**Hand-over after the visit to the refinery fire brigade**

They want a battery-powered tracked firefighting robot with a remote-controlled water cannon, so that nobody has to stand near a tank that may burst. Tunnel and warehouse brigades ask for the same. Each orders one or two and bolts its own kit to the deck. I expect 40 a year.

**Getting there**
- Passes a 900 mm doorway with the cannon forward.
- Fits a van space 1,900 mm long and 1,700 mm high. The tail lift takes 750 kg.
- 8 km/h on the level. Climbs 35° empty, and a short 20° ramp with 800 kg on deck.
- Drags a charged hose that pulls 1 kN.
- Winch pull of 18 kN at the nose, and a 50 mm tow ball to ISO 1103 at the rear.

**Water**
- DN80 instantaneous hose coupling, pump pressure up to 16 bar. The cannon mounts on a DN80 PN16 flange (eight holes on 160 mm), so that it can be exchanged.
- At least 3,000 L/min with 7 bar at the robot, aimed ahead and raised.
- Sweeps 80° to each side, from 15° down to 65° up.
- Stays upright on level ground, empty, wherever it is aimed and whatever the pump does.

**Power and control**
- 48 V, 17.8 kW peak traction power, 7 hours of mixed duty, mostly standing.
- Two people in fire gloves change the batteries without tools.
- Day and thermal pictures from above the cannon, even with it fully raised.
- A stop button on each flank halts all motion and shuts the water.
- IP66 against spray and soot.

**Money and maker**
The robot should cost no more than €80,000 to build. We are a small special-vehicle builder with plate, welding and machine shops. There is no money for press tools or moulds, and two fitters with one hoist assemble each robot.

---

**A jet that can tip its own carrier**

Water and weight pull against each other, so I start there. The nozzle's ring gap is 12 mm wide at a mean radius of 28.5 mm, about 2,150 mm². At 7 bar water leaves at 37 m/s, which is 4,800 L/min before losses. That leaves room for bends and valve above the 3,000 asked. The reaction is 2 × 0.7 × 2,150 = 3.0 kN.

The elevation axis stands 921 mm up and 215 mm from the slew axis. Aimed sideways and 20° down, 3.0 kN tips with 3.2 kN m about the far track's edge. My mass budget is 587 kg, which holds 5.76 kN × 0.381 m = 2.2 kN m. Ballast would have to bring the robot to 860 kg just to balance, and the tail lift stops at 750. Outriggers would have to be set at every move. So I limit the water instead. A self-acting regulator in the feed pipe holds 3 bar whatever the pump does, and the worst aim then uses about 63% of the holding moment. A solenoid releases 7 bar only from 35° up, or from 10° up within 35° of ahead, and only while an inclinometer reads level. The software for this isn't in the model yet; a single fault in it must not tip the robot. Without current it falls back to 3 bar.

The waterway leaves the riser to the right, runs forward and down, and returns to the middle. The jet's line therefore crosses both axes, and the motors work only against weight and friction. The drop also brings a level jet within 10 mm of the slew bearing's height. Raised to 75°, the jet still loads that bearing with 2.9 kN × 0.215 m = 0.62 kN m, hence a crossed roller bearing, 90 × 115. Where riser meets loop, the jet can twist with 3.0 kN × 0.285 m = 0.86 kN m. Two 10 mm dowels, 124 mm apart, take 6.9 kN each, 88 MPa in shear.

Slew and elevation share one swivel, so its parts run in batches of 80 a year. The gear motor gives 2.7 N m; through 56:1 at an assumed 40% that is 60 N m. A 10 kg nozzle centred 250 mm out would need 25. The worm locks itself, which saves a brake. Riser, loop and outlet elbow are sand-cast in A356: wooden patterns are affordable at 40 a year, while welded bends would need flanges trued after distortion. Each is parted in the plane of its bends.

**Two drives in a 350 mm hull**

The doorway decides the width. Tracks 200 mm wide at 590 mm centres make 790 mm and leave 350 mm inside the hull. Two motors with brakes, each 235 mm long, cannot lie across it in line. They lie lengthwise, side by side, and drive through right-angle 20:1 gearboxes.

One sprocket turn moves the track 12 × 72 = 864 mm, an effective radius of 137.5 mm. The pieces as sized add up to nearer 650 kg than my budget, so I check climbing with that. At 35° empty each side needs 251 N m; at 20° with the deck load, 334 N m, both before rolling losses. The drive gives 260 N m steadily and 540 at peak, and the brake holds 32 × 20 = 640. The 35 mm shaft end sees 64 MPa of torsion at peak, before its keyway is counted. Two taper roller bearings in a turned housing carry the sprocket, so the gearbox only turns it.

The hull is welded from 5052 plate, with 10 mm sides. Even 6 mm steel sides would weigh about 1.75 times as much. The tail, upper frame and cannon pedestal are steel, cut flat, folded or sawn, because bolted-on parts take knocks and steel is cheap to weld. None of this needs press tools.

**Keeping the track down and tight**

Rigid wheels would leave the track bridging between high spots. Each side has two arms, each with a two-wheel bogie. Cranks inside the dry hull press rubber buffers against both faces of one 15 mm bulkhead. I estimate 5.2 kN on a front buffer under full load, against 5.6 allowed for good.

The idler hangs on a crank, 162 mm below its pivot, with a coil spring 73 mm below that pivot. The spring's 8.6 kN gives 3.9 kN at the idler. Rated pull in both runs is 2 × 1.89 = 3.8 kN, so the spring holds, but by only 2%: its force must be measured. At peak pull a solid nose stops the recoil after 6 mm of spring travel.

**Deck, batteries and wiring**

There is no length left for batteries behind the tail, so their bay stands on top of it. Each 35 kg battery slides out sideways behind a door with four star knobs, and its two handles leave 42 mm for a glove. The deck rests on 40 × 40 × 4 tube, carried by two front posts and the bay's roof. With 800 kg spread evenly, the front cross member bends with about 1.8 kN × 205 mm, 59 MPa.

Inverters and winch can draw 2 × 250 + 60 = 560 A, so main fuse and contactor are 600 A. Computer and network switch sit in side boxes that slide out after two plugs and four screws. Leads to the deck equipment end in connectors on the rear hull lid. With shared plug types, winch in and out could be swapped, and the winch would haul in when told to pay out. So each plug on the circuit boards, the hull and the side boxes is coded to its own socket, at the price of more plug types in stock. The cannon's cable hangs in a bow, which gives the slew its slack.

The raised nozzle, sleeve forward, reaches 1,350 mm. The camera axis is therefore at 1,393 mm, on a steel gantry. Pan and tilt are small steppers with 16:60 belts.

**Building it with one hoist**

The motors and gearboxes go down into the open hull, then the axle housings from outside. Arms, tail, idlers and tracks follow. The bay is set on the tail and drawn to the hull's cable port before it is bolted down. Frame, winch, deck and side boxes come next, then the feed pipe, pedestal and water valve. The cannon is built and pressure-tested on the bench and lifted on whole, then the gantry, and the batteries last.

**Where it stands against the brief**

- Doorway: met, 790 mm with the cannon forward.
- Van: met. 1,714 mm from the nozzle at full reach to the hose coupling, and 1,544 mm high at the camera shield's worst tilt.
- Tail lift: met on paper, 587 kg budgeted and about 650 summed. To be weighed.
- Speed: met, 190 rpm × 0.864 m = 9.8 km/h.
- Slopes: torque met. With rolling losses both slopes lie above the steady rating, so motor heat is to be tested, as are grip and balance. Fully laden it turns in arcs, not on the spot.
- Deck load: the front cross member sees 59 of S235's 235 MPa at rest; jolts and uneven loads are still to be worked out. The front buffers have little to spare on an estimate, to be redone with the weighed mass, and are to be tested. For the brigades' kit there are 16 anchor holes; their nuts aren't drawn yet.
- Hose drag: met, 69 N m a side.
- Winch: 18 kN only at peak torque on the first rope layer, 450 N m / 25 mm; outer layers pull less. Its cradle and screws are to be proved by a pull test. The robot must be anchored for such a pull.
- Tow ball and hose coupling: met. Cannon flange: met in its bolt pattern; the 12 mm backing flange is thinner than a standard one and is to be pressure-tested.
- Pump pressure: at 16 bar the pipe sees 1.6 × 88.9 / (2 × 3.2) = 22 MPa. Valve and regulator are rated for just 16 bar and the relief valve opens there, so there is no margin for surges; both must become PN25 and the relief valve must open higher, then all are to be pressure-tested.
- Flow: to be tested. At 3 bar, outside the released sector, it falls to about 65%.
- Sweep: met, 90° each way, −20° to +75°.
- Staying upright: at 3 bar met by calculation at about 63%; to be tested. At 7 bar the released sector takes up to 59% sideways; ahead at 10° up the jet tips backwards with 2.2 kN m about the idlers, which can't be judged until the centre of mass is worked out.
- Voltage and traction power: met, 48 V and 2 × 8.9 kW.
- Seven hours: 6.7 kWh allows 960 W on average. To be tested on real duty.
- Battery change: no tools, but handling by two people in gloves isn't shown: both handles are on the outer face, so the inner end needs a grip.
- Pictures: met, the camera axis clears the raised nozzle by 43 mm.
- Stop: met. It cuts every drive, and the valve shuts from its own capacitor in 6 s. The small cooling sprinkler branches off the feed pipe ahead of that valve and would run on, so its own solenoid valve is fed through the stop relay and closes without current; a stop thus ends the robot's own cooling too. Before release both stop buttons must be tried with the water on.
- IP66: to be tested.
- Cost: not costed; release needs a priced parts list. Flat welded plate, three castings, one swivel used twice and bought drives serve it.

Two more weak spots stay open. The belly clears the ground by 185 mm, but the idler cranks hang to 101 mm between the tracks; the brigade must say what they have to clear. The doors' lower front corners pass 10 mm from the cleats, so packed mud will rub; that edge, 27 mm below the foam, must be raised.

design.py (build123d, millimetres) builds the pieces and their assembly, and ends with product, the parts list, where each made piece names the folder of its shop programs. Its other words: bodies: what moves as one, the first standing still; joins: how the copies of a body hold; joints: a tree, each at 0 in the pose drawn; stops: copies that meet at the end of a range; couples: gears, screws, belts and cables; springs: their two ends; cables: drawn only; order: each copy with the way it comes from, and how far; show: about six seconds of the product at work; bends: pressed aside as the other moves; carries: the load of its use; yearly: how many are made in a year; spec: the ratings, loads, sizes and flows of such a product; drives: what moves each axis; tools: tool points with their payload. Part 1 of 6:

FILE: design.py
"""Tracked firefighting robot with a motorised monitor. The nose points to -y, the robot's left is +x."""
import math
import re
from contextlib import contextmanager

from build123d import *


def seat_of(bearing):
    return BEARINGS[bearing][1] - GRIP


def polar(r, angle, centre=(0, 0)):
    return centre[0] + r * math.cos(math.radians(angle)), centre[1] + r * math.sin(math.radians(angle))


def ring(r, count, start=0, centre=(0, 0)):
    return [polar(r, start + 360 * k / count, centre) for k in range(count)]


def grid(xs, ys):
    return [(x, y) for y in ys for x in xs]


def both(spots):
    """The spots and their mirror images across x = 0."""
    return [*spots, *((-x, y, *rest) for x, y, *rest in spots if x)]


# Standard sizes
SIDES = {"left": 1, "right": -1}
CLEAR = {3: 3.4, 4: 4.5, 5: 5.5, 6: 6.6, 8: 9, 10: 11, 12: 13.5, 16: 17.5, 20: 22}  # ISO 273 medium
PITCH = {3: 0.5, 4: 0.7, 5: 0.8, 6: 1, 8: 1.25, 10: 1.5, 12: 1.75, 16: 2, 20: 2.5}
HEX_KEY = {3: 2.5, 4: 3, 5: 4, 6: 5, 8: 6, 10: 8, 12: 10, 16: 14}
CAP_HEAD = {3: 5.5, 4: 7, 5: 8.5, 6: 10, 8: 13, 10: 16, 12: 18, 16: 24}
NUT = {4: (7, 3.2), 6: (10, 5.2), 8: (13, 6.8), 10: (16, 8.4), 12: (18, 10.8), 16: (24, 14.8), 20: (30, 18)}  # across flats, height
WIDE_WASHER = {8: (24, 2), 10: (30, 2.5), 12: (37, 3)}  # ISO 7093
SINK = 2.24  # head of an ISO 10642 screw, in diameters
BEARINGS = {"6001": (12, 28, 8), "6002": (15, 32, 9), "6205": (25, 52, 15), "6804": (20, 32, 7), "6805": (25, 37, 7), "SX011818": (90, 115, 13), "30208": (40, 80, 19.75)}
BUSH_FLANGE = {25: (35, 1.5), 30: (42, 2), 40: (53, 2)}  # ISO 3547 wrapped bushes: flange diameter, wall
GLAND_D, GLAND_PITCH = 20, 1.5
BONDED_SEAL = {6: (11, 1), 8: (14, 1), 10: (16, 1.5)}  # outside, thickness
RIVET_NUT = {8: (11, 17.5), 10: (13, 21)}  # hole, length; the head is sunk 1.5
MAGNET_HOLE = 5.1
BOARD_T = 1.6
GASKET_T, GASKET_GAP = 2, 1.6  # EPDM sheet, and what is left of it under a lid that is screwed down
CIRCLIPS = {12: (1.7, 3.3, 1.7)}  # DIN 471: width at the back, width over the lugs, hole for the pliers
TIGHT = 0.012  # on a shaft that is pressed into a bearing, k5 to m5
GRIP = 0.02  # off a seat that an outer ring is pressed into, N7
PLAY = 0.06  # off a shaft that runs in a bush
EDGE_BREAK = 0.3  # cut edges that a hand meets are chamfered, tumbled or brushed by this much before coating; plates and flanges are drawn square
# Every screw, nut, stud and threaded switch is set with threadlocker, which also seals the tapped holes that pass through a wall

# Hull
HULL_X, HULL_WALL, BELLY_T, STEP_T, RIM_T = 185, 10, 6, 8, 8
BULKHEAD_T = 15  # it takes all four rubber springs, and is welded on all four edges
HULL_IN = HULL_X - HULL_WALL
SPROCKET = (-625, 320)  # y, z
NOSE_R = 135
HULL_FLOOR, NOSE_TOP = SPROCKET[1] - NOSE_R, SPROCKET[1] + NOSE_R
STEP_Y, HULL_REAR, HULL_TOP = -540, 235, 487
RIM_Z = HULL_TOP - RIM_T
MID_Y = -61.5  # the running gear is symmetric about this
HATCH_X, HATCHES = 155, [(-428, MID_Y - 22), (MID_Y + 22, 205)]
LID_FRONT, LID_T = -449, 4
LID_TOP = HULL_TOP + GASKET_GAP + LID_T
LIDS = {"Front lid": (LID_FRONT, MID_Y - 1), "Rear lid": (MID_Y + 1, HULL_REAR - 3)}  # with a side box drawn out, each comes out sideways under the rail
LID_SCREWS = [spot for rows in ((-438, -347, -256, -165, MID_Y - 12), (MID_Y + 12, 40, 129, 218)) for spot in grid((-168, 168), rows) + grid((-56, 56), (rows[0], rows[-1]))]
LID_GLANDS = {"left box": (36, -20), "right box": (-36, -20), "network": (-70, 30)}  # in the rear lid; their leads end in plugs
RIM_WAYS_Y = -464  # the leads of winch and lamps leave by the welded rim, so that the front lid carries none
RIM_GLANDS, RIM_CONNECTORS = {"winch": -5, "winch return": -50}, {"right lamp": -105, "winch control": 45, "left lamp": 105}
DECK_CONNECTORS = {"monitor": (60, 170), "gantry": (120, 170), "valve": (-60, 170), "sprinkler": (-120, 170)}  # what stands on the deck unplugs here
CONNECTOR_ENDS = (-14, 46)
HULL_VENT = (-147, 467)
SIDE_PLATE_T, SIDE_PLATE_END, SIDE_PLATE_SCREWS = 3, -327, [(-347, 467), (-507, 465), (-395, 322), (-346, 226), (-446, 226)]
POST, POST_FOOT_END = (150, -521), -479
POST_SCREWS = grid((-160, -60, 60, 160), (-491,))
TAIL_SCREWS = grid((-90, 0, 90), (220, 305))
PORT, PORT_D, COLLAR_D = (0, 425), 70, 106  # cable way from the hull to the battery bay
PORT_SCREWS = ring(44, 6)
NOSE_BOX = (56, -779, 400, 462)  # half width, front, bottom, top
NOSE_BOX_T, NOSE_EYE_Z = 4, 423
NOSE_LAMPS = [(-24, 434), (24, 434)]
HANGERS = grid((-256, -228, 14, 42), (463,))

# Track drives
AXLE_BORE, AXLE_SCREWS = 110, ring(70, 6, 0)
MOTOR_X, MOTOR_FACE, MOTOR_LENGTH, MOTOR_SHAFT = 95, -520, 180, 24
MOTOR_SCREWS, BRAKE_SCREWS = ring(82.5, 4, 45), ring(66, 3, 30)
BRAKE_R, BRAKE_LENGTH = 74, 55
GEAR_RATIO = 20
AXLE_BEARINGS = (202, 238)  # x of the two cups' backs
TRACK_X = 295
SPROCKET_T, SPROCKET_TEETH, SPROCKET_ROOT, SPROCKET_TIP, SPROCKET_BORE = 12, 12, 122, 139, 90
SPROCKET_SCREWS = ring(66, 4, 45)
HUB_SEAT = (275, 335)
GEAR_KEY_X, GEAR_KEY, HUB_KEY_X, HUB_KEY, SHAFT_START = 101, 110, 305, 50, 42  # places and lengths; the hub has two keys

# Running gear
TRACK_W, TRACK_BODY, TRACK_T, TRACK_LINKS, TRACK_CORD = 200, 26, 45, 46, 15.5  # rubber track 200 x 72; its cords lie 15.5 outside the running face
GUIDE_X, GUIDE_H = (14, 30), 25
WHEEL_R, WHEEL_W, TYRE_W, TYRE_T, TYRE_SQUEEZE = 75, 120, 24, 8, 1  # radius and tyre under the robot's weight, and what that takes off them
WHEEL_Z = TRACK_T + WHEEL_R
HUB_FACE, WHEEL_SEAT, SEAL_W = WHEEL_W / 2 - 4, 33, 7  # from a wheel's middle; a lip seal lies outside each bearing
BEARING_FACE = WHEEL_SEAT + BEARINGS["6205"][2]
ARM_HALF, ARM_Z = 66.5, 229
ARM_PIVOTS = [(MID_Y + e * ARM_HALF, ARM_Z) for e in (1, -1)]
TIE, TIE_D = (MID_Y, ARM_Z), 30
BOGIE = (230, -88)  # from the arm's pivot
BOGIE_WHEELS = [(-140, WHEEL_Z - ARM_Z - BOGIE[1]), (120, WHEEL_Z - ARM_Z - BOGIE[1])]
BOGIE_STOP, STOP_D, STOP_END = (42, 22), 20, 14  # radius, angle
ARM_RANGE, BOGIE_RANGE, IDLER_RANGE = (-2, 5), 15, (-4, 8)
IDLER_SLACKED = -15  # with the jack screw backed off; the track is then 85 slack, and its guide lugs pass the idler
PLATE_T, ARM_GAP, BOGIE_GAP = 8, 40, 130
AXLE_END = BOGIE_GAP / 2 + PLATE_T - 0.5
BOSS_END, BOSS_R, V_RING_W = BOGIE_GAP / 2 - 2.3, 22, 7  # the bogie's bushes are greased, behind a V-ring at each end
PIVOT_D, PIVOT_X, PIVOT_SCREWS = 54, (137, 258), ring(35, 4, 45)
PIVOT_SEAL = PIVOT_X[1] - 26  # an O-ring behind the outer bush keeps the hull dry
LINK_X, LINK_T = 370, 10
CRANK_T, CRANK_SQUARE = 40, 32
CRANK_X = PIVOT_X[0] - 2.5 - CRANK_T / 2
# With the track's pull, a front buffer carries 3 kN empty and 5.2 kN under the full deck load, a rear one 1.5 and 3.6; each bears 5.6 kN for good
BUFFER_Z, BUFFER_D, BUFFER_H, BUFFER_SQUEEZE, BUFFER_THREAD = 425, 100, 60, 3.5, 16
PAD_D, PAD_T, PAD_SCREWS = 102, 8, both([(22, 0)])  # the crank presses the buffer's whole face through this pad
CRANK_FACE = BULKHEAD_T / 2 + BUFFER_H - BUFFER_SQUEEZE + PAD_T - ARM_HALF
ROLLER_R, ROLLER_X = 30, (332, 366)
ROLLER_BEARINGS = (340, 358.5)  # their outer faces, between an end cap and a lip seal
IDLER, IDLER_R = (612, 133), 88
IDLER_PIVOT, IDLER_PLATES, IDLER_PLATE_T, IDLER_HUB = (IDLER[0], 295), (116, 164), 12, (62, 172.5)
CRANK_SHAFT_D, SHIM, RECOIL = 40, 2, 6  # the jack's nose takes the track's pull once the spring has given this much
SHAFT_PIN_D, SHAFT_PIN_DEPTH, SHAFT_PIN_HEAD = 25, 22, (44, 6)  # a hollow pin through each cheek carries the cranks' shaft
IDLER_STOP = (IDLER_PIVOT[0] + 42, IDLER_PIVOT[1])
IDLER_CAP_SCREWS = ring(39, 5)
SPRING_X, SPRING_Z, SPRING_SEAT_Y, SPRING_D, SPRING_WIRE, SPRING_FITTED, SPRING_FREE, SEAT_T = 140, 222, IDLER[0] - 25, 70, 14, 160, 187, 10
SPRING_COILS, SPRING_PILOT = 7, 19.5
SEAT_LINE = [(0, 0), (SPRING_D / 2, 0, -0.5), (SPRING_D / 2, SEAT_T, -0.5), (SPRING_PILOT, SEAT_T), (SPRING_PILOT, SEAT_T + 14, -3)]
TRACK_WHEELS = [(*SPROCKET, SPROCKET_ROOT), (ARM_PIVOTS[1][0] - BOGIE[0] - BOGIE_WHEELS[1][0], WHEEL_Z, WHEEL_R), (*IDLER, IDLER_R)]

# Tail
TAIL_T, TAIL_FRONT_T, TAIL_END, TAIL_TOP, TAIL_TOP_T = 8, 10, 704, 335, 5
TAIL_IN = HULL_X - TAIL_T
JACK_Y, CHEEK_HOLE = 320, (277, 208)
BAY_FOOT, BAY_FOOT_X, BAY_FOOT_Y, BAY_SCREW_X = (30, 20), 170, (280, 678), 70
BAY_SCREWS = both(grid((BAY_SCREW_X,), BAY_FOOT_Y))
HITCH_Y, HITCH_Z, HITCH_T = 775, (250, 335), 10
TOW_EYE_X = 150

# Electrics in the hull
INVERTER, INVERTER_SIZE, INVERTER_BASE = (135, 375), (150, 170, 52), 8
INVERTER_SCREWS = grid((INVERTER[0] - 62, INVERTER[0] + 62), (INVERTER[1] - 76, INVERTER[1] + 76))
LEDGE, LEDGE_Z, LEDGE_Y = (45, 12), 400, (-420, -200)
LEDGE_SCREWS, TRAY_MOUNTS, MOUNT_H, TRAY_T = grid((-375, -245), (LEDGE_Z - LEDGE[1] / 2,)), both(grid((141,), (-405, -215))), 15, 4
TRAY_TOP = LEDGE_Z + MOUNT_H + TRAY_T
CONVERTERS = {"Large converter": ((-86, -310), (84, 200, 45)), "Small converter": ((116, -310), (56, 130, 35))}
REAR_CHANNELS = ("right brake", "precharge", "contactor", "rear lamps", "sprinkler", "left brake")  # the vehicle board's switched outlets
FRONT_CHANNELS = ("right lamps", "left lamps", "winch in", "winch out")
VEHICLE_SOCKETS = {**{name: (12 * k - 36, 72) for k, name in enumerate(REAR_CHANNELS)}, "release": (36, 72), **{name: (12 * k + 2, -72) for k, name in enumerate(FRONT_CHANNELS)},
                   **{f"{side} {name}": (48 * s, y) for side, s in SIDES.items() for name, y in (("box", 24), ("inverter", -12), ("battery", -25))},
                   "24 V": (-36, -70), "monitor": (-18, -70), "valve": (48, 52), "12 V": (32, -30), "inclinometer": (34, -14), "Ethernet switch": (-34, 2), "computer": (48, -42), "mast": (-48, -46)}
VEHICLE_BOARD_AT, VEHICLE_BOARD, VEHICLE_BOARD_SCREWS = (22, -310), (110, 160), grid((-50, 50), (-75, 0, 75))
BULKHEAD_WAY, WAY_D = (62, 290), 56
INCLINOMETER, INCLINOMETER_SCREWS = (104, -216), both([(20, 0)])
CONTACTOR_Z, PRECHARGE_Z, WINCH_FUSE_Z = 240, 365, 392
FUSE_SCREWS, RELAY_SCREWS = both([(50, 0)]), both([(24, 0)])
BULKHEAD_UNITS = {"Contactor": (1, CONTACTOR_Z, both([(34, 0)])), "Precharge relay": (1, PRECHARGE_Z, RELAY_SCREWS), "Winch fuse": (-1, WINCH_FUSE_Z, FUSE_SCREWS)}  # side, height, screws

# Battery bay
BAY_X, BAY_Y, BAY_Z, BAY_T, ROOF_T = 350, (250, TAIL_END), (TAIL_TOP + TAIL_TOP_T + BAY_FOOT[1], 602), 4, 8
COLLAR_T = BAY_Y[0] - HULL_REAR - GASKET_GAP
DOOR_FRAME_T, DOOR_T = 8, 6
DOOR_Y, DOOR_Z, DOOR_WAY = (253, 706), (334, 614), (308, 650, 370, 585)
DOOR_KNOBS = grid((285, 673), (385, 563))
DOOR_FOAM, DOOR_GAP, DOOR_LAND, KNOB_BOSS = 6, 4, 9, (18, 24)  # the door seats on the knobs' bosses, and so squeezes its foam by a third
DOOR_FACE = BAY_X + DOOR_FRAME_T + DOOR_GAP
BATTERY_X, BATTERY_Y, BATTERY_SIZE = 55, 479, (290, 330, 207)
HAND_WELLS, HAND_WELL, HANDLE_BAR = both([(78, 0)]), (130, 120, 40), (14, 24)  # two handles, each with 42 behind it for a fire glove
SLIDE_X, SLIDE_LENGTH, SLIDE_T, SLIDE_H, SLIDE_HOLES = 218, 256, 11, 31, grid((-96, 96), (9,))  # a slide lies along each of a battery's four edges that run in x
SLIDE_Y = BATTERY_SIZE[1] / 2 + 1
SLIDE_SCREWS = both([(SLIDE_X + x, BATTERY_Y + e * (SLIDE_Y + y)) for x, y in SLIDE_HOLES for e in (1, -1)])
DOCK_X, DOCK_T, DOCK_Z = 42, 6, 450  # the dock's fuses are reached through the left door, behind a bolted panel that carries nothing
DOCK_PANEL_T, DOCK_TONGUE = 5, (55, 26)  # the left plug sits on a tongue of the welded frame: its half width, and its height over the plug's middle
DOCK_WINDOW, DOCK_PANEL, DOCK_PANEL_SCREWS = (352, 606, 404, 554), (324, 634, 380, 578), grid((338, BATTERY_Y, 620), (392, 566))
DOCK_UNITS = {"Main fuse": ((415, 520), FUSE_SCREWS), "Branch fuses": ((543, 520), FUSE_SCREWS), "Charge relay": ((572, 440), RELAY_SCREWS)}
LAMP_WAY = (676, 494)
DOCK_SCREWS = grid((BATTERY_Y - 45, BATTERY_Y + 45), (DOCK_Z,))
REAR_LAMP, REAR_PILOT, REAR_EYE, CHARGE_SOCKET, BAY_VENT = (265, 494), (265, 572), (-120, 545), (0, 440), (0, 385)
VISOR, VISOR_T = (70, 70, 48), 3  # over the rear camera: width, reach, height

# Side boxes
BOX_X, BOX_Y, BOX_Z, BOX_T, BOX_RIM_T = (HULL_X, 305), (-446, 235), (480, 584), 4, 6
BOX_MID = sum(BOX_X) / 2
BOX_CHAMFER = (-344, 513)
BOX_LID_SCREWS = grid((-48, 48), range(-430, 221, 130))
BOX_UNIT_Y, BOX_UNIT_SCREWS = -150, grid((0,), (-230, -70))
BOX_SOCKETS = {"Deck connector": (-20, 548), "Network connector": (30, 548)}  # a box unplugs here, under a window of the deck
STRIP_Y, STRIP_SCREW = 10, 36
STOP_BUTTON, GUARDS, FLANK_PILOT, FLANK_VENT, KEY_SWITCH = (133, 525), (93, 173), (58, 520), (-186, 527), (-344, 535)
FLANK_SWITCHES = {"left": {"Stop button": STOP_BUTTON}, "right": {"Stop button": STOP_BUTTON, "Key switch": KEY_SWITCH}}
SIDE_LAMP, SIDE_LAMP_TURN = (272, 185), 45

# Upper frame and deck
DECK_TOP, DECK_T, TUBE, TUBE_WALL = 650, 8, 40, 4
RAIL_Z = DECK_TOP - DECK_T - TUBE / 2
FRAME_X, RAIL_FRONT, TAPER_Y, FRAME_END, TAPER = 375, -660, 283, 708, 13
RAIL_X = FRAME_X - TUBE / 2
KNEE_Y = TAPER_Y - TUBE / 2 * math.tan(math.radians(TAPER / 2))  # where the rails' centre lines meet
CROSS_Y = (POST[1], -346, 118)
REAR_RAIL = (FRAME_END - KNEE_Y) / math.cos(math.radians(TAPER))
RAIL_SCREWS, CROSS_SCREWS, REAR_RAIL_SCREWS, ROOF_STATIONS, REAR_CROSS_SCREWS = (-610, -290, -20, 215), (-120, 120), (240,), (150, 330), (-130, 130)
LUG_T, FRONT_LUG_Y, REAR_LUG_STATION = 10, -454, 324
CHEEK_SCREWS = [(-574, RAIL_Z), (-640, RAIL_Z)]
FOOT_T, CRADLE_SCREWS = 8, both([(POST[0], 540)])
MODULE_X = 241
PEDESTAL_BOLTS, GANTRY_BOLTS, SADDLE_BOLTS = both(grid((MODULE_X,), (-283, -103))), both(grid((MODULE_X,), (373, 463))), both([(66, 565)])
MODULE_BOLTS = PEDESTAL_BOLTS + GANTRY_BOLTS + SADDLE_BOLTS

# Bumper and winch
BUMPER_D, BUMPER_WALL, BUMPER_KNEE, BUMPER_SWEEP, BUMPER_BEND = 30, 2, 203, 20, 120
BUMPER_WING = 130  # from the knee; a mitred stub is butt-welded on from there to the cheek
BUMPER_STUB = (FRAME_X - BUMPER_KNEE) / math.cos(math.radians(BUMPER_SWEEP)) - BUMPER_WING
BUMPER_TUBES = [(-765, 633), (-785, 509)]  # y, z
CHEEK_T, CRADLE_X, CRADLE_T, CRADLE_Z, CRADLE_FRONT = 8, 172, 8, 506, -738
CRADLE_LIP = 548  # the lip carries the rope's moment to the uprights
WINCH, WINCH_X = (-628, 564), -28
WINCH_SCREWS = grid((WINCH_X - 62, WINCH_X + 62), (WINCH[0] - 38, WINCH[0] + 38))
FAIRLEAD_Z, ROPE_D = 558, 6
PUSH_BAR_PIN, PIN_SPACER, UPRIGHT_HOLE = (-750, 464), 8, (-755, 592)
FAIRLEAD_SCREWS = grid((WINCH_X - 62, WINCH_X + 62), (FAIRLEAD_Z,))
LAMP_BAR_Y, LAMP_Z, LAMP_X, MARKER_X = -668, 571, 268, 347

# Pedestal and feed pipe
SLEW_Y = -190
PEDESTAL_T, PEDESTAL_TOP, PEDESTAL_Y, PEDESTAL_X = 6, 820, (-308, -78), (135, 195, 272)  # half widths: top, legs, feet
PEDESTAL_FOOT = DECK_TOP + 2 * PEDESTAL_T
GUSSET_Y = (-248, -138)
FLANGE_D, FLANGE_BOLTS = 200, ring(80, 8, 0)  # DN80 PN16
PIPE_D, PIPE_WALL, PIPE_Z, PIPE_BEND, PIPE_END = 88.9, 3.2, 705, 76, 760  # DN80 pipe and short-radius elbow
REGULATOR_LENGTH, REGULATOR_D, REGULATOR_BODY, PILOT_REACH = 210, 106, (54, 174), 104  # it lies close behind the pedestal
PIPE_START = SLEW_Y + PIPE_BEND + REGULATOR_LENGTH
BACKING_T, VALVE_H, VALVE_CLOCK, BASE_T = 12, 46, -22.5, 24
BACKING_SCREWS = grid((-84, 84), (-84, 84))  # these lead the jet's reaction into the pedestal
BASE_Z = PEDESTAL_TOP + VALVE_H
STANDPIPE_Y, STANDPIPE_D, STANDPIPE_TOP, STANDPIPE_REACH, BLEED_Y = 235, 16, 985, 62, 590
SADDLE_T, BAND_Y, BAND = 8, (381, 718), (20, 3)

# Monitor
BORE, WATERWAY_D, WATERWAY_BORE, BEND_R, SHOULDER_R = 76, 96, 80, 62, 98
WORM_JOURNAL, TUNNEL_D = 15 + TIGHT, 32.02  # the worm's bearings slip into the tunnel, between cap and motor plate; the swivels' insides
SWIVEL_SEAT, WHEEL_BORE, SPIGOT_R, SEAL_LAND = 57.51, 90.1, 45, 43.98  # the cover clamps the bearing's outer ring all round, and a ring nut clamps wheel and inner ring against the spigot's shoulder
RING_NUT_THREAD, RING_NUT_Z, RING_NUT_R, RING_NUT_HOLES, THREAD_RELIEF = (2 * SPIGOT_R, 1.5), 14, 52.5, ring(48.8, 6, 30), (20.5, 24)  # M90 x 1.5
PILOT_D, PILOT_H, RECESS = 102, 1.7, 4  # every flange has a pilot, and an O-ring in the recess under it
LOBES, FLANGE_T = ring(74, 4, 45), 12.5
SPIGOT_SCREWS, COVER_SCREWS = ring(58, 6, 30), ring(64, 12, 15)
HOUSING_H, HOUSING_R, COVER_T, SWIVEL_H, SPIGOT_FLANGE = 56, 73, 7, 74, (67, 10)  # a swivel's z runs from its housing's flange face to its spigot's
SWIVEL_BEARING, WHEEL_HUB, WHEEL_HUB_R, WHEEL_TEETH_Z, SWIVEL_KEY_Z = (46, 59), (19.5, 46), 50, (26, 40), 34.5  # one crossed roller bearing takes the jet's tilting moment and the water's thrust
HOUSING_BORES = [(60.2, 8), (59.5, 13.5), (58.5, 42), (53, SWIVEL_BEARING[0])]  # radius and depth from the flange face: the seal carrier's two steps, the wheel's room, the bearing's shoulder
WATER_SEALS, SEAL_GROOVE, CARRIER_SEAL_Z, SPRAY_SEAL_Z = (2.2, 9.8), (46.55, 3.8), 10.75, 60.8
WEEP_Z, WEEPS, DRAIN_Z = 6, (90, 180), 37  # what passes the first water seal runs out here, short of the gearing
MODULE, WHEEL_TEETH, WORM_D, WORM_Z, TUNNEL = 2, 56, 24, 33, (22, 62)  # tunnel: half width, half length
WORM_X, WORM_LEAD = (MODULE * WHEEL_TEETH + WORM_D) / 2, math.pi * MODULE
LEAD_ANGLE, WORM_THREAD, BACKLASH = math.degrees(math.atan(MODULE / WORM_D)), 20, 0.15
TUNNEL_SCREWS, GEAR_MOTOR_SCREWS, MOTOR_PLATE_T, WORM_SET_SCREW = [(17.5, -17.5), (-17.5, 17.5)], ring(16, 4), 4, 13
HOME_Z, MAGNET_Z, HOME_R, NIPPLES = 21.5, 23, HOUSING_R + 2.5, both([(TUNNEL[1] - WORM_SET_SCREW, 0)])
RISER_Z, SHOULDER_Z, SHOULDER_X = BASE_Z + BASE_T + SWIVEL_H, 1108, -100
LINK, LINK_DROP = 285, 41  # from the shoulder to the elevation axis, and its slope
SLEW_HOME, ELEVATION_HOME, TOOTH = 60, 60 - LINK_DROP, 360 / WHEEL_TEETH  # where each wheel's magnet passes its switch
SLEW, ELEVATION = SLEW_HOME - 8 * TOOTH, ELEVATION_HOME + TOOTH
DOWEL, SHOULDER_DOWELS = (10, 26), both([(62, 0)])  # they carry the jet's moment through the shoulder
DOWEL_SLIP, DOWEL_SLOT = DOWEL[0] + 0.03, 1  # the loop slips onto them by one reamed hole and one radial slot, this much longer than wide
SPOT_FACE = (94, 63, 8)  # a disc cutter faces the lobes: its place, diameter and width
LOOP_END, LOOP_X = -BEND_R - SWIVEL_H, -206
PORT_TOP, PORT_BOSS_D = 1174, 46
SENSOR_PAD, SENSOR_PAD_D, SENSOR_LENGTH = (58, 1030), 26, 60  # y, z of the pressure transmitter
BOX_PADS, CONTROL_X, CONTROL_Y, CONTROL_Z, CONTROL_WALL, CONTROL_BACK = (1015, 1085), (60, 116), (-62, 82), (986, 1200), 6, 8
CONTROL_MID = (sum(CONTROL_Y) / 2, sum(CONTROL_Z) / 2)
CONTROL_SCREWS = grid((CONTROL_Y[0] + 8, CONTROL_Y[1] - 8), (CONTROL_Z[0] + 8, CONTROL_Z[1] - 8))
CONTROL_GLAND_X = 96
CONTROL_FOAM, CONTROL_GAP = 3, 2  # the lid seats on four spacers
CONTROL_GLANDS = {"nozzle": ((CONTROL_Y[0], 1160), (-1, 0)), "elevation": ((-20, CONTROL_Z[1]), (0, 1)), "supply": ((CONTROL_Y[1], 1160), (1, 0)), "slew": ((CONTROL_Y[1], 1030), (1, 0)),
                  "pressure": ((CONTROL_Y[1], 1095), (1, 0))}  # (y, z), way
MONITOR_SOCKETS = {"supply": (28, 44), "elevation": (-3, 44), "nozzle": (-29, 44), "slew": (26, -44), "pressure": (-14, -44)}
MONITOR_BOARD, MONITOR_BOARD_SCREWS = (100, 110), grid((-45, 45), (-50, 50))

# Nozzle: its z runs along the jet from the elevation axis
OUTLET, OUTLET_R, OUTLET_PILOT, OUTLET_SCREWS = 97, 61, 90, ring(54, 6, 30)
BARREL_D, BARREL_END, BARREL_FLANGE_T, SPIDER_T, SPIDER_D = 96, 365, 10, 10, 84
SLEEVE_Z, SLEEVE_BAND, SLEEVE_STROKE = (122, 375), 345, 50  # drawn back it lets out a fog of 110 degrees; run forward it turns that into a straight jet
THROAT_D, THROAT_Z, MOUTH_D = 64, (245, 354.5), 94
BAFFLE_Z, BAFFLE_D, BAFFLE_CONE = (345, 410), 72, (355, 372)  # its head overhangs the throat; the ring gap of 12 passes 4800 litres a minute at 7 bar
BAFFLE_RECESS, BAFFLE_RECESS_DEPTH = (13, 30, 400), 4  # in its face: inner and outer radius, and the z of its rim
ACTUATOR_R, ACTUATOR_D, ACTUATOR_END, ACTUATOR_LUG_T, LUG_SCREWS = 88, 36, 312, 6, [polar(65.5, a) for a in (-11, 11)]
ACTUATOR_FOOT = OUTLET + BARREL_FLANGE_T + ACTUATOR_LUG_T

# Gantry
GANTRY_Y, GANTRY_X, GANTRY_KNEE, GANTRY_TOP, GANTRY_BEAM, GANTRY_WALL = 400, 292, 1025, 1130, 967, 2
GANTRY_SPAN = GANTRY_X - (GANTRY_TOP - GANTRY_KNEE)
SHOULDER_LENGTH = math.sqrt(2) * (GANTRY_TOP - GANTRY_KNEE)
LEG_TIES, TIE_HOLE, TIE_REACH, SHOULDER_HOLES = (758, 898), 6.5, 8.5, 25  # the cable is tied to the left leg
LEG_HOLES, BEAM_HOLES = (950, 985), (-130, 0, 130)
TIE_STRIP, BEAM_STRIP, SHOULDER_STRIP = (16, 3), (510, 4), (96, 1)  # slotted strips for cable ties: width and thickness, then length and slots of each
GANTRY_FOOT_Y, GANTRY_BACK, PLATE_6 = (340, 500), GANTRY_Y + TUBE / 2, 6
CASE, CASE_SIZE = (93, 1069), (170, 158, 90)  # x, z
CASE_SCREWS = grid((-43,), (-32, 32))
PERCH_X, PERCH_TOP, PERCH_T, PERCH_DEPTH = 95, 1188, 6, 120
WEB_Y, WEB_T, WEB_PITCH = 384, 3, 20
ANTENNA_LENGTH = 79

# Turret
TURRET_Y, TURRET_FOOT, TURRET_SCREWS = 420, 1200, ring(39, 4, 45)
FLOOR_Z, FLOOR_T, HUB_TOP, SPINDLE_TOP, TILT_Z, HEAD_TOP = 1327, 10, 1357, 1371, 1393, 1443
HEAD_X, CHEEK_X, HEAD_Y, HEAD_CHIN, HOOD_T, HOOD_R = 34, 46, 68, (-36, 1366), 2, 20
TIE_Z, TIE_T = 1416, 8
HEAD_SCREWS = grid((-15, 45), (FLOOR_Z + FLOOR_T / 2,)) + grid((-30, 30), (TIE_Z + TIE_T / 2,))
HOOD_SCREWS, HOOD_FRONT_SCREWS, BACK_SCREWS = grid((-40, 40), (-36, 50)), grid((-40, 40), (TILT_Z,)), grid((-40, 40), (1350, 1430))
BELT_PITCH, BELT_W, BELT_TEETH, PULLEY_TEETH, BELT_CENTRES = 2, 6, 84, (16, 60), 43.8  # GT2
STEPPER, STEPPER_SCREWS, PAN_FACE, TILT_FACE = (42.3, 34), grid((-15.5, 15.5), (-15.5, 15.5)), 1378, 13  # NEMA 17
PAN_SWITCH, TILT_SWITCH = (0, -27), (17, TILT_Z - 17)
TURRET_BOARD, TURRET_BOARD_SCREWS = (64, 96), grid((-28, 28), (-44, 44))
POD_X, POD_D, POD_WALL, POD_Y, POD_CAP, SPIGOT_LENGTH, POD_SCREWS = 114, 80, 4, (-85, 125), 10, 13, (30, 150, 270)
POD_MOUTH = (0.6, 6.3)  # the mouth is this much wider and this deep, so that the O-ring passes the screws' holes
TRUNNION, TRUNNION_X, TILT_SHAFT_END, TRUNNION_BOLT = 44, 48, 70, 60
LEAD_X, LEAD_LOOP_R, LEAD_TURNS, LEAD_PITCH = -21, 15.5, 1.875, 6.6  # the cameras' leads lie round the tilt shaft in a loose coil, which winds and unwinds a quarter turn
WINDOW_D, WINDOW_T, WINDOW_SEAT, CAMERA_SCREWS = 48, 3, 4.5, both([(28.5, 0)])
SHIELD_T, SHIELD_Y, SHIELD_X, BRIDGE_X, BRIDGE_Y, BRIDGE_TOP, SHIELD_SCREWS = 1.5, (-111, 145), 158, 64, 45, 1486, (-45, 85)


UP = (Align.CENTER, Align.CENTER, Align.MIN)
DOWN = (Align.CENTER, Align.CENTER, Align.MAX)
CUT = Mode.SUBTRACT
FRONT = Plane.XZ  # sketches in x and z, facing the nose
FLANK = Plane.YZ  # sketches in y and z, facing left


def symmetric(*half):
    """Corners of a whole outline from those of its +x half."""
    return [*half, *((-x, y, *rest) for x, y, *rest in half[::-1] if x)]


def route(corners, closed=False):
    """A wire through corners (x, y) or (x, y, r): r > 0 rounds the corner, r < 0 chamfers it."""
    points, ends, edges = [Vector(c[0], c[1]) for c in corners], [], []
    for k, p in enumerate(points):
        r = corners[k][2] if len(corners[k]) > 2 else 0
        back, on = (points[k - 1] - p).normalized(), (points[(k + 1) % len(points)] - p).normalized()
        half = math.acos(max(-1, back.dot(on))) / 2
        leg = r / math.tan(half) if r > 0 else -r
        ends.append((p + back * leg, p + on * leg))
        if k and (ends[k - 1][1] - ends[k][0]).length > 1e-6:
            edges.append(Edge.make_line(ends[k - 1][1], ends[k][0]))
        if r > 0:
            edges.append(Edge.make_three_point_arc(ends[k][0], p + (back + on).normalized() * (r / math.sin(half) - r), ends[k][1]))
        elif r < 0:
            edges.append(Edge.make_line(*ends[k]))
    if closed and (ends[-1][1] - ends[0][0]).length > 1e-6:
        edges.append(Edge.make_line(ends[-1][1], ends[0][0]))
    return Wire(edges)


def outline(*corners):
    """The face inside a closed route."""
    area = sum(a[0] * b[1] - a[1] * b[0] for a, b in zip(corners, corners[1:] + corners[:1]))
    face = Face(route(corners if area > 0 else corners[::-1], closed=True))
    return face if face.normal_at().Z > 0 else -face


def panel(x0, x1, y0, y1, r=0):
    return outline((x0, y0, r), (x1, y0, r), (x1, y1, r), (x0, y1, r))


def half_section(*corners):
    """The half section (radius, z) of a round piece."""
    return Plane.XZ * outline(*corners)


def folded(t, radius, *line):
    """The section of a sheet of thickness t whose middle follows the line, with that inner bend radius."""
    points, sides = [Vector(*p) for p in line], {1: [], -1: []}
    for k, p in enumerate(points):
        before = (p - points[k - 1] if k else points[1] - p).normalized()
        after = (points[k + 1] - p).normalized() if k + 1 < len(points) else before
        across = Vector(-(before + after).Y, (before + after).X) / (1 + before.dot(after)) * (t / 2)
        turn = before.cross(after).Z
        for side, corners in sides.items():
            corners.append(((p + across * side).X, (p + across * side).Y, 0 if abs(turn) < 1e-9 else radius + t * (turn * side < 0)))
    return outline(*sides[1], *sides[-1][::-1])


def tangents(circles):
    """For circles (x, y, r) in anticlockwise order: the angle at which a band round them leaves each one."""
    return [math.degrees(math.atan2(b[1] - a[1], b[0] - a[0]) - math.acos((a[2] - b[2]) / math.dist(a[:2], b[:2]))) for a, b in zip(circles, circles[1:] + circles[:1])]


def wrapped(circles, grow=0):
    """The face inside a taut band round the circles."""
    leave, edges = tangents(circles), []
    for k, (x, y, r) in enumerate(circles):
        sweep, (nx, ny, nr) = (leave[k] - leave[k - 1]) % 360, circles[(k + 1) % len(circles)]
        edges.append(Edge.make_three_point_arc(*(polar(r + grow, leave[k] - sweep * f, (x, y)) for f in (1, 0.5, 0))))
        edges.append(Edge.make_line(polar(r + grow, leave[k], (x, y)), polar(nr + grow, leave[k], (nx, ny))))
    return Face(Wire(edges))


def arc_slot(r, start, end, width, centre=(0, 0)):
    with BuildSketch(mode=Mode.PRIVATE) as slot:
        SlotArc(Edge.make_three_point_arc(*(polar(r, a, centre) for a in (start, (start + end) / 2, end))), width)
    return slot.sketch


def holes(spots, d):
    """Round holes in the sketch that is open."""
    with Locations(*spots):
        Circle(d / 2, mode=CUT)


def drill(face, spots, d, depth, sunk=False):
    """Holes into the piece that is open, from a plane that looks out of it; sunk: clearance and seat for a countersunk screw of size d."""
    with Locations(face), Locations(*spots):
        Cylinder((CLEAR[d] if sunk else d) / 2, depth, align=DOWN, mode=CUT)
        if sunk:
            Cone(0, SINK * d / 2, SINK * d / 2, align=DOWN, mode=CUT)


def lead_in(face, d, size):
    """Chamfers the mouth of a bore in the piece that is open."""
    with Locations(face):
        Cone(d / 2, d / 2 + size, size, align=DOWN, mode=CUT)


def facing(point, way, x=None):
    """A plane at the point that looks along the way."""
    return Plane(point, x_dir=x or ((0, 1, 0) if abs(Vector(way).normalized().X) > 0.9 else Vector(1, 0, 0) - Vector(way).normalized() * Vector(way).normalized().X), z_dir=way)


def under(z=0):
    """A plane that looks down; its y runs against the piece's."""
    return facing((0, 0, z), (0, 0, -1))


# Standard parts

def make_cap_screw(d, length):
    with BuildPart() as screw:
        revolve(half_section((0, -length), (d / 2, -length, -d / 14), (d / 2, 0), (CAP_HEAD[d] / 2, 0), (CAP_HEAD[d] / 2, d, -d / 11), (0, d)), Axis.Z)
        with BuildSketch(Plane.XY.offset(d)):
            RegularPolygon(HEX_KEY[d] / 2, 6, major_radius=False)
        extrude(amount=-0.55 * d, mode=CUT)
    return screw.part


def make_button_screw(d, length):
    head, high = {3: 5.7, 4: 7.6, 5: 9.5, 6: 10.5, 8: 14, 10: 17.5}[d], 0.55 * d
    with BuildPart() as screw:
        revolve(half_section((0, -length), (d / 2, -length, -d / 10), (d / 2, 0), (head / 2, 0), (head / 2, 0.15 * high), (0.4 * head, 0.7 * high, 0.2 * d), (0.22 * head, high), (0, high)), Axis.Z)
        with BuildSketch(Plane.XY.offset(high)):
            RegularPolygon(0.32 * d, 6, major_radius=False)
        extrude(amount=-0.35 * d, mode=CUT)
    return screw.part


def make_countersunk_screw(d, length):
    with BuildPart() as screw:
        revolve(half_section((0, -length), (d / 2, -length, -d / 10), (d / 2, (1 - SINK) * d / 2), (SINK * d / 2, 0), (0, 0)), Axis.Z)
        with BuildSketch():
            RegularPolygon(0.32 * d, 6, major_radius=False)
        extrude(amount=-0.4 * d, mode=CUT)
    return screw.part


def make_hex_bolt(d, length):
    flats = NUT[d][0]
    with BuildPart() as bolt:
        with BuildSketch():
            RegularPolygon(flats / 2, 6, major_radius=False, rotation=30)
        extrude(amount=0.625 * d)
        revolve(half_section((0, 0), (flats, 0), (flats / 2, 0.625 * d), (0, 0.625 * d)), Axis.Z, mode=Mode.INTERSECT)
        revolve(half_section((0, -length), (d / 2, -length, -d / 14), (d / 2, 0), (0, 0)), Axis.Z)
    return bolt.part


def make_set_screw(d, length):
    with BuildPart() as screw:
        revolve(half_section((0, -length), (d / 2, -length, -d / 6), (d / 2, 0), (0, 0)), Axis.Z)
        with BuildSketch():
            RegularPolygon(d / 4, 6, major_radius=False)
        extrude(amount=-0.4 * d, mode=CUT)
    return screw.part


def make_stud(d, length):
    with BuildPart() as stud:
        revolve(half_section((0, -length), (d / 2, -length, -0.6), (d / 2, 0, -0.6), (0, 0)), Axis.Z)
    return stud.part


def make_nut(d):
    flats, high = NUT[d]
    with BuildPart() as nut:
        with BuildSketch():
            RegularPolygon(flats / 2, 6, major_radius=False)
            Circle(d / 2, mode=CUT)
        extrude(amount=high)
    return nut.part


def make_wide_washer(d):
    with BuildPart() as washer:
        Cylinder(WIDE_WASHER[d][0] / 2, WIDE_WASHER[d][1], align=UP)
        Hole((d + 0.5) / 2)
    return washer.part


def make_bonded_seal(d):
    with BuildPart() as seal:
        Cylinder(BONDED_SEAL[d][0] / 2, BONDED_SEAL[d][1], align=UP)
        Hole((d + 0.7) / 2)
    return seal.part


def make_rivet_nut(d):  # drawn without the collar that folds behind the wall
    hole, length = RIVET_NUT[d]
    with BuildPart() as nut:
        revolve(half_section((d / 2, -length), (hole / 2, -length, -0.4), (hole / 2, -1.5), (hole / 2 + 1.5, 0), (d / 2 + 0.5, 0), (d / 2 + 0.5, d - length), (d / 2, d - length)), Axis.Z)
    return nut.part


def make_dowel():
    with BuildPart() as dowel:
        revolve(half_section((0, 0), (DOWEL[0] / 2, 0, -0.6), (DOWEL[0] / 2, DOWEL[1], -0.6), (0, DOWEL[1])), Axis.Z)
    return dowel.part


def make_magnet():
    with BuildPart() as magnet:
        Cylinder(2.5, 3, align=UP)
    return magnet.part


def make_spacer(bore, d, length):
    with BuildPart() as spacer:
        Cylinder(d / 2, length, align=UP)
        Hole(bore / 2)
    return spacer.part


def race(kind):
    """The line (radius, z) between a bearing's rings: a groove in a ball or crossed roller bearing, a cone in a taper roller bearing."""
    bore, outside, wide = BEARINGS[kind]
    if kind == "30208":
        return [(32.5, 0), (37.4, wide)]
    if kind == "SX011818":
        return [(51, 0), (51, 4), (48.5, wide / 2), (51, wide - 4), (51, wide)]
    r, deep = bore / 2 + 0.16 * (outside - bore), 0.04 * (outside - bore)
    return [(r, 0), (r, 0.3 * wide), (r - deep, wide / 2), (r, 0.7 * wide), (r, wide)]


def make_inner_ring(kind):
    bore, _, wide = BEARINGS[kind]
    low = 1.75 if kind == "30208" else 0
    line = [(30.5, low), (32.9, low + 0.5), (36.3, 16), (27, 17), (27, wide)] if low else race(kind)
    with BuildPart() as inner:
        revolve(half_section((bore / 2, low, -0.3), *line, (bore / 2, wide, -0.3)), Axis.Z)
    return inner.part


def make_outer_ring(kind):
    _, outside, wide = BEARINGS[kind]
    line = [(32.5, 0), (36.45, 16)] if kind == "30208" else [(r + 0.1, z) for r, z in race(kind)]
    with BuildPart() as outer:
        revolve(half_section(*line, (outside / 2, line[-1][1], -0.3), (outside / 2, 0, -0.3)), Axis.Z)
    return outer.part


def make_bush(bore, length):
    flange, wall = BUSH_FLANGE[bore]
    with BuildPart() as bush:
        revolve(half_section((bore / 2, wall - length), (bore / 2 + wall, wall - length, -0.5), (bore / 2 + wall, 0), (flange / 2, 0), (flange / 2, wall), (bore / 2, wall, -0.5)), Axis.Z)
    return bush.part


def make_key(wide, high, length):
    with BuildPart() as key:
        with BuildSketch():
            SlotOverall(length, wide)
        extrude(amount=high)
    return key.part


def make_o_ring(bore, cord):
    with BuildPart() as o_ring:
        Torus((bore + cord) / 2, cord / 2)
    return o_ring.part


def make_shaft_seal(bore, outside, wide):
    lip, rim = bore / 2, outside / 2
    with BuildPart() as seal:
        revolve(half_section((lip, wide), (lip, 0.25 * wide), (lip + 1.5, 0.25 * wide), (lip + 1.5, 0.7 * wide), (rim - 1.2, 0.7 * wide), (rim - 1.2, 0), (rim, 0, -0.3), (rim, wide)), Axis.Z)
    return seal.part


def make_circlip(shaft, groove, thick):
    back, lug, hole = CIRCLIPS[shaft]
    gap = 0.1 * shaft
    with BuildPart() as clip:
        with BuildSketch():
            with Locations((-back / 4, 0)):
                Circle(groove / 2 + 0.75 * back)  # it tapers to half its width
            add(panel(0, groove / 2 + lug - 0.3, -gap / 2 - lug, gap / 2 + lug, lug / 3))
            Circle(groove / 2 + lug, mode=Mode.INTERSECT)
            Circle(groove / 2, mode=CUT)
            Rectangle(shaft, gap, align=(Align.MIN, Align.CENTER), mode=CUT)
            holes(grid((groove / 2 + lug / 2 - 0.5,), ((gap + lug) / 2, -(gap + lug) / 2)), hole)
        extrude(amount=thick)
    return clip.part


def make_cable_gland():
    with BuildPart() as gland:
        revolve(half_section((7, -6), (GLAND_D / 2, -6, -0.6), (GLAND_D / 2, 0), (GLAND_D / 2, 19, 4), (7, 19)), Axis.Z)
        with BuildSketch(Plane.XY, Plane.XY.offset(8)):
            RegularPolygon(11, 6, major_radius=False)
            Circle(7, mode=CUT)
        extrude(amount=5)
    return gland.part


def make_deck_connector():  # drawn with its plug in
    low, high = CONNECTOR_ENDS
    with BuildPart() as connector:
        revolve(half_section((0, low), (8, low), (8, -6), (GLAND_D / 2, -6, -0.6), (GLAND_D / 2, 0), (GLAND_D / 2, 10), (13, 10, -1), (13, 28, -1), (10, 28), (8, high, 1), (0, high)), Axis.Z)
        with BuildSketch():
            RegularPolygon(12, 6, major_radius=False)
        extrude(amount=5)
    return connector.part


def make_network_connector():
    return make_deck_connector()


def edge_liner(hole, wall, thick):
    """A rubber sleeve for the edge of a hole; the wall lies on z = 0 upward."""
    r = hole / 2 - 0.05
    with BuildPart(mode=Mode.PRIVATE) as liner:
        revolve(half_section((r - thick, -3, 1), (r + 3, -3, 1), (r + 3, 0), (r, 0), (r, wall), (r + 0.75, wall), (r - 0.5, wall + 3), (r - thick, wall + 3, 1)), Axis.Z)
    return liner.part


# Hull

def hull_profile(rear):
    """The hull's outline from the nose back to y = rear."""
    nose = Pos(*SPROCKET) * Circle(NOSE_R, mode=Mode.PRIVATE)
    return nose + outline((rear, HULL_FLOOR), (rear, RIM_Z), (STEP_Y, RIM_Z), (STEP_Y, NOSE_TOP), (SPROCKET[0], NOSE_TOP), (SPROCKET[0], HULL_FLOOR))


HULL_BORES = (AXLE_BORE + 0.5, PIVOT_D + 0.5)


def make_hull_side():
    profile = hull_profile(HULL_REAR)
    with BuildPart() as side:
        with BuildSketch(FLANK):
            add(profile)
            with Locations(SPROCKET):
                holes(AXLE_SCREWS, CLEAR[10])
            holes([SPROCKET], HULL_BORES[0])
            with Locations(*ARM_PIVOTS):
                holes(PIVOT_SCREWS, 8)
            holes(ARM_PIVOTS, HULL_BORES[1])
            holes([TIE], 10)
            holes(HANGERS + SIDE_PLATE_SCREWS, 8)
            holes(INVERTER_SCREWS, 6)
            holes(LEDGE_SCREWS, CLEAR[6])
        extrude(amount=HULL_WALL / 2, both=True)
        chamfer([edge for edge in side.edges().filter_by(GeomType.CIRCLE) if round(2 * edge.radius, 1) in HULL_BORES], 1)  # lead-ins for the O-rings
    return side.part


def make_side_plate():
    profile = hull_profile(SIDE_PLATE_END)
    with BuildPart() as plate:
        with BuildSketch(FLANK):
            add(profile)
            holes([SPROCKET], 172)
            holes(LEDGE_SCREWS[:1], 14)
            holes(SIDE_PLATE_SCREWS, CLEAR[8])
        extrude(amount=SIDE_PLATE_T / 2, both=True)
    return plate.part


def nose_way():
    """Where the nose camera's lead leaves the hull's inside."""
    return Plane((0, *SPROCKET)).rotated((45, 0, 0)).offset(NOSE_R - BELLY_T)


def make_grommet():
    with BuildPart() as grommet:
        revolve(half_section((8.5, -2.8), (13, -2.8, 1), (13, -0.7), (9.95, -0.7), (9.95, BELLY_T), (10.7, BELLY_T), (9.5, BELLY_T + 2.5), (8.5, BELLY_T + 2.5)), Axis.Z)
    return grommet.part


def make_belly():
    with BuildPart() as belly:
        with BuildSketch(FLANK):
            with Locations(SPROCKET):
                Circle(NOSE_R)
                Circle(NOSE_R - BELLY_T, mode=CUT)
                Rectangle(NOSE_R, 2 * NOSE_R, align=(Align.MIN, Align.CENTER), mode=CUT)
            add(panel(SPROCKET[0], HULL_REAR - HULL_WALL, HULL_FLOOR, HULL_FLOOR + BELLY_T))
            add(panel(SPROCKET[0], STEP_Y + STEP_T, NOSE_TOP - BELLY_T, NOSE_TOP))
        extrude(amount=HULL_IN, both=True)
        drill(nose_way().offset(BELLY_T + 1), [(0, 0)], 20, 10)  # the nose camera's lead
    return belly.part


def make_hull_step():
    with BuildPart() as step_plate:
        with BuildSketch(FRONT.offset(-STEP_Y)):
            add(panel(-HULL_IN, HULL_IN, NOSE_TOP, RIM_Z))
            holes([HULL_VENT], 12)
        extrude(amount=-STEP_T)
    return step_plate.part

def make_bulkhead():
    with BuildPart() as bulkhead:
        with BuildSketch(FRONT.offset(-MID_Y)):
            add(outline(*symmetric((HULL_IN, HULL_FLOOR + BELLY_T, -10), (HULL_IN, RIM_Z), (64, RIM_Z), (60, 410, 10))))
            holes(both([(CRANK_X, BUFFER_Z)]), CLEAR[BUFFER_THREAD])
            holes(both([BULKHEAD_WAY]), WAY_D)
            holes([(x, z) for _, z, screws in BULKHEAD_UNITS.values() for x, _ in screws], 5)
        extrude(amount=BULKHEAD_T / 2, both=True)
    return bulkhead.part


def make_way_grommet():
    return edge_liner(WAY_D, BULKHEAD_T, 3)


def make_hull_rear_wall():
    with BuildPart() as wall:
        with BuildSketch(FRONT.offset(-HULL_REAR)):
            add(panel(-HULL_IN, HULL_IN, HULL_FLOOR, RIM_Z))
            holes(TAIL_SCREWS, CLEAR[10])
            holes([PORT], PORT_D)
            with Locations(PORT):
                holes(PORT_SCREWS, CLEAR[6])
        extrude(amount=HULL_WALL)
    return wall.part


def make_hull_rim():
    with BuildPart() as rim:
        with BuildSketch(Plane.XY.offset(RIM_Z)):
            add(panel(-HULL_X, HULL_X, STEP_Y, HULL_REAR, 2))
            for hatch in HATCHES:
                add(panel(-HATCH_X, HATCH_X, *hatch, 20), mode=CUT)
            holes(LID_SCREWS, 6)
            holes(POST_SCREWS, 8)
            holes(grid([*RIM_GLANDS.values(), *RIM_CONNECTORS.values()], (RIM_WAYS_Y,)), GLAND_D)
        extrude(amount=RIM_T)
    return rim.part


def make_hull_gasket():
    with BuildPart() as gasket:
        with BuildSketch():
            add(panel(-HULL_X + 3, HULL_X - 3, LID_FRONT, HULL_REAR - 3, 10))
            for hatch in HATCHES:
                add(panel(-HATCH_X, HATCH_X, *hatch, 20), mode=CUT)
            holes(LID_SCREWS, CLEAR[6])
        extrude(amount=GASKET_T)
    return gasket.part


def hull_lid(name):
    with BuildPart(mode=Mode.PRIVATE) as lid:
        with BuildSketch():
            add(panel(-HULL_X + 3, HULL_X - 3, *LIDS[name], 10))
            holes(LID_SCREWS, CLEAR[6])
            holes([*LID_GLANDS.values(), *DECK_CONNECTORS.values()], GLAND_D)
        extrude(amount=LID_T)
    return lid.part


def make_front_lid():
    return hull_lid("Front lid")


def make_rear_lid():
    return hull_lid("Rear lid")


def nose_y(z):
    """Where the nose's skin lies at that height."""
    return SPROCKET[0] - math.sqrt(NOSE_R**2 - (z - SPROCKET[1])**2)


def make_nose_box():
    wide, front, low, high = NOSE_BOX
    t = NOSE_BOX_T
    with BuildPart() as box:
        with BuildSketch(FLANK):
            add(folded(t, 6, (SPROCKET[0], NOSE_TOP + t / 2), (front + t / 2, NOSE_TOP + t / 2), (front + t / 2, low + t / 2), (nose_y(low), low + t / 2)))
        extrude(amount=wide - t, both=True)
        drill(FRONT.offset(-front), [(0, NOSE_EYE_Z)], GLAND_D, t)
        drill(FRONT.offset(-front), NOSE_LAMPS, 8, t)
    return box.part


def make_nose_box_cheek():
    _, front, low, _ = NOSE_BOX
    with BuildPart() as cheek:
        with BuildSketch(FLANK):
            add(panel(front, SPROCKET[0], low, NOSE_TOP + NOSE_BOX_T) & panel(front, 0, low, NOSE_TOP + NOSE_BOX_T, 10))
            holes([SPROCKET], 2 * NOSE_R)
        extrude(amount=NOSE_BOX_T / 2, both=True)
    return cheek.part


def make_driving_camera():
    with BuildPart() as camera:
        revolve(half_section((0, -26), (GLAND_D / 2, -26, -1), (GLAND_D / 2, 0), (12, 0), (12, 3, -1), (7, 3), (6, 1.5), (0, 2.5)), Axis.Z)
    return camera.part


def make_pilot_lamp():
    with BuildPart() as lamp:
        revolve(half_section((0, -12), (4, -12, -0.5), (4, 0), (6, 0), (6, 3, 2), (0, 3.5)), Axis.Z)
    return lamp.part


# Track drives. Their round pieces are drawn with z as the robot's x, those of motor and brake with z along the motor's shaft.

def keyway(d, z, wide, deep, length, s=1):
    """Cuts a keyway on the +x or -x side of the shaft that is open."""
    with BuildSketch(facing((s * (d / 2 - deep), 0, z), (s, 0, 0), (0, 0, 1))) as slot:
        SlotOverall(length, wide)
    extrude(slot.sketch, deep + 1, mode=CUT)


def make_gearbox_case():
    with BuildPart() as case:
        revolve(half_section((0, 25), (72, 25, 8), (72, 150), (85, 152), (85, HULL_IN, -1), (AXLE_BORE / 2, HULL_IN), (AXLE_BORE / 2, 169), (0, 169)), Axis.Z)
        with BuildSketch(facing((0, 0, MOTOR_X), (1, 0, 0))):
            RectangleRounded(140, 140, 10)
        extrude(amount=MOTOR_FACE - SPROCKET[0])
        drill(Plane.XY.offset(HULL_IN), [(0, 0)], AXLE_BORE, 6)
        drill(Plane.XY.offset(HULL_IN), [(0, 0)], 56, 17)
        drill(Plane.XY.offset(158.4), [(0, 0)], 60.4, 119.4)
        drill(Plane.XY.offset(HULL_IN), AXLE_SCREWS, 10, 20)
        flange = facing((MOTOR_FACE - SPROCKET[0], 0, MOTOR_X), (1, 0, 0))
        drill(flange, [(0, 0)], 110, 5)
        drill(flange, [(0, 0)], 36, 8)
        drill(flange.offset(-7.8), [(0, 0)], 44.4, 82)
        drill(flange, MOTOR_SCREWS, 10, 20)
    return case.part


def make_gearbox_output():
    with BuildPart() as output:
        with BuildSketch(Plane.XY.offset(39.2)):
            Circle(30)
            Circle(17.5, mode=CUT)
            add(panel(0, 20.8, -5, 5), mode=CUT)
        extrude(amount=119)
    return output.part


def make_gearbox_input():
    with BuildPart() as hub:
        with BuildSketch(facing((30.3, 0, MOTOR_X), (1, 0, 0))):
            Circle(22)
        extrude(amount=MOTOR_FACE - SPROCKET[0] - 38.3)
        with BuildSketch(facing((MOTOR_FACE - SPROCKET[0], 0, MOTOR_X), (1, 0, 0))):
            Circle(MOTOR_SHAFT / 2)
            Rectangle(2 * 15.3, 8)
        extrude(amount=-52, mode=CUT)
    return hub.part


def make_motor_case():
    with BuildPart() as case:
        revolve(half_section((12.2, 4), (55, 4, -0.5), (55, 0), (66, 0), (66, 16 - MOTOR_LENGTH), (BRAKE_R, 16 - MOTOR_LENGTH, -2), (BRAKE_R, -MOTOR_LENGTH, -2), (12.2, -MOTOR_LENGTH)), Axis.Z)
        with BuildSketch():
            RectangleRounded(140, 140, 10)
            Circle(60, mode=CUT)
            holes(MOTOR_SCREWS, CLEAR[10])
        extrude(amount=-12)
        with BuildSketch(Plane.XY.offset(-24), *(Plane.XY.offset(-z) for z in range(34, 120, 10))):
            Circle(67)
            Circle(62, mode=CUT)
        extrude(amount=-4, mode=CUT)  # cooling ribs
        with Locations((0, -82, 40 - MOTOR_LENGTH)):
            Box(46, 44, 44)  # power and encoder sockets
        drill(under(-MOTOR_LENGTH), [(x, -y) for x, y in BRAKE_SCREWS], 6, 14)
    return case.part


def make_motor_shaft():
    with BuildPart() as shaft:
        revolve(half_section((0, 50), (MOTOR_SHAFT / 2, 50, -1), (MOTOR_SHAFT / 2, -MOTOR_LENGTH - 1), (10, -MOTOR_LENGTH - 1), (10, -MOTOR_LENGTH - 28, -1), (0, -MOTOR_LENGTH - 28)), Axis.Z)
        with Locations((0, 11.5, 28)):
            Box(8, 7, 36)  # its keys
        with Locations((0, 9.5, -MOTOR_LENGTH - 14)):
            Box(6, 6, 20)
    return shaft.part


def make_brake_body():
    with BuildPart() as body:
        revolve(half_section((58, 0), (BRAKE_R, 0), (BRAKE_R, BRAKE_LENGTH, -2), (19, BRAKE_LENGTH), (19, 14), (58, 14)), Axis.Z)
        drill(Plane.XY.offset(BRAKE_LENGTH), [(x, -y) for x, y in BRAKE_SCREWS], CLEAR[6], BRAKE_LENGTH)
    return body.part


def make_brake_disc():
    with BuildPart() as disc:
        revolve(half_section((10, 1), (18, 1), (18, 4), (57.5, 4), (57.5, 13.8), (18, 13.8), (18, 24), (10, 24)), Axis.Z)
        with Locations((0, -9.5, 12)):
            Box(6, 6.6, 24, mode=CUT)
    return disc.part


def make_axle_housing():
    (inner, outer), seat = AXLE_BEARINGS, 40 - GRIP / 2
    with BuildPart() as housing:
        revolve(half_section((seat, 170, -1), (AXLE_BORE / 2 - 0.05, 170, -1), (AXLE_BORE / 2 - 0.05, 177.5), (52.8, 177.5), (52.8, 181.5), (AXLE_BORE / 2 - 0.05, 181.5), (AXLE_BORE / 2 - 0.05, HULL_X),
                             (85, HULL_X, -1), (85, 197, -1), (52, 197, 4), (52, 270, -2), (seat, 270, -1), (seat, outer), (35, outer), (35, inner), (seat, inner)), Axis.Z)
        drill(Plane.XY.offset(197), AXLE_SCREWS, CLEAR[10], 12)
    return housing.part


def make_sprocket_shaft():
    collar = AXLE_BEARINGS[1] + BEARINGS["30208"][2]
    with BuildPart() as shaft:
        revolve(half_section((0, SHAFT_START), (17.49, SHAFT_START, -1), (17.49, 166), (20, 166, -1.5), (20, 184), (20 + TIGHT / 2, 185), (20 + TIGHT / 2, collar), (27.5, collar, -1), (27.5, HUB_SEAT[0], -1), (22.49, HUB_SEAT[0]), (22.49, HUB_SEAT[1] - 1, -1), (0, HUB_SEAT[1] - 1)), Axis.Z)
        keyway(35, GEAR_KEY_X, 10, 5, GEAR_KEY)
        for s in SIDES.values():
            keyway(45, HUB_KEY_X, 14, 5.5, HUB_KEY, s)
        drill(Plane.XY.offset(HUB_SEAT[1] - 1), [(0, 0)], 12, 32)
    return shaft.part


def make_lock_nut():
    with BuildPart() as nut:
        revolve(half_section((20, 0), (25, 0), (29, 2.5), (29, 9), (20, 9)), Axis.Z)
        with PolarLocations(29, 4):
            Box(5, 6, 20, mode=CUT)
    return nut.part


def make_sprocket_hub():
    face = TRACK_X + SPROCKET_T / 2
    with BuildPart() as hub:
        revolve(half_section((22.5, HUB_SEAT[0], -1), (SPROCKET_BORE / 2 - 0.2, HUB_SEAT[0], -1), (SPROCKET_BORE / 2 - 0.2, face), (88, face, -1), (88, face + 14, -2), (48, face + 14, 4), (48, 358, -1),
                             (42, 358, -1), (42, HUB_SEAT[1]), (22.5, HUB_SEAT[1], -0.5)), Axis.Z)
        with BuildSketch(Plane.XY.offset(HUB_SEAT[0])):
            add(panel(-26.3, 26.3, -7, 7))
        extrude(amount=HUB_SEAT[1] - HUB_SEAT[0], mode=CUT)
        drill(Plane.XY.offset(face + 14), SPROCKET_SCREWS, 12, 14)
    return hub.part


def make_hub_cap():
    with BuildPart() as cap:
        revolve(half_section((CLEAR[12] / 2, 0), (28, 0, -0.5), (28, 8, -1), (22.5, 8), (22.5, 22, -2), (10, 22), (10, 9), (CLEAR[12] / 2, 9)), Axis.Z)
    return cap.part
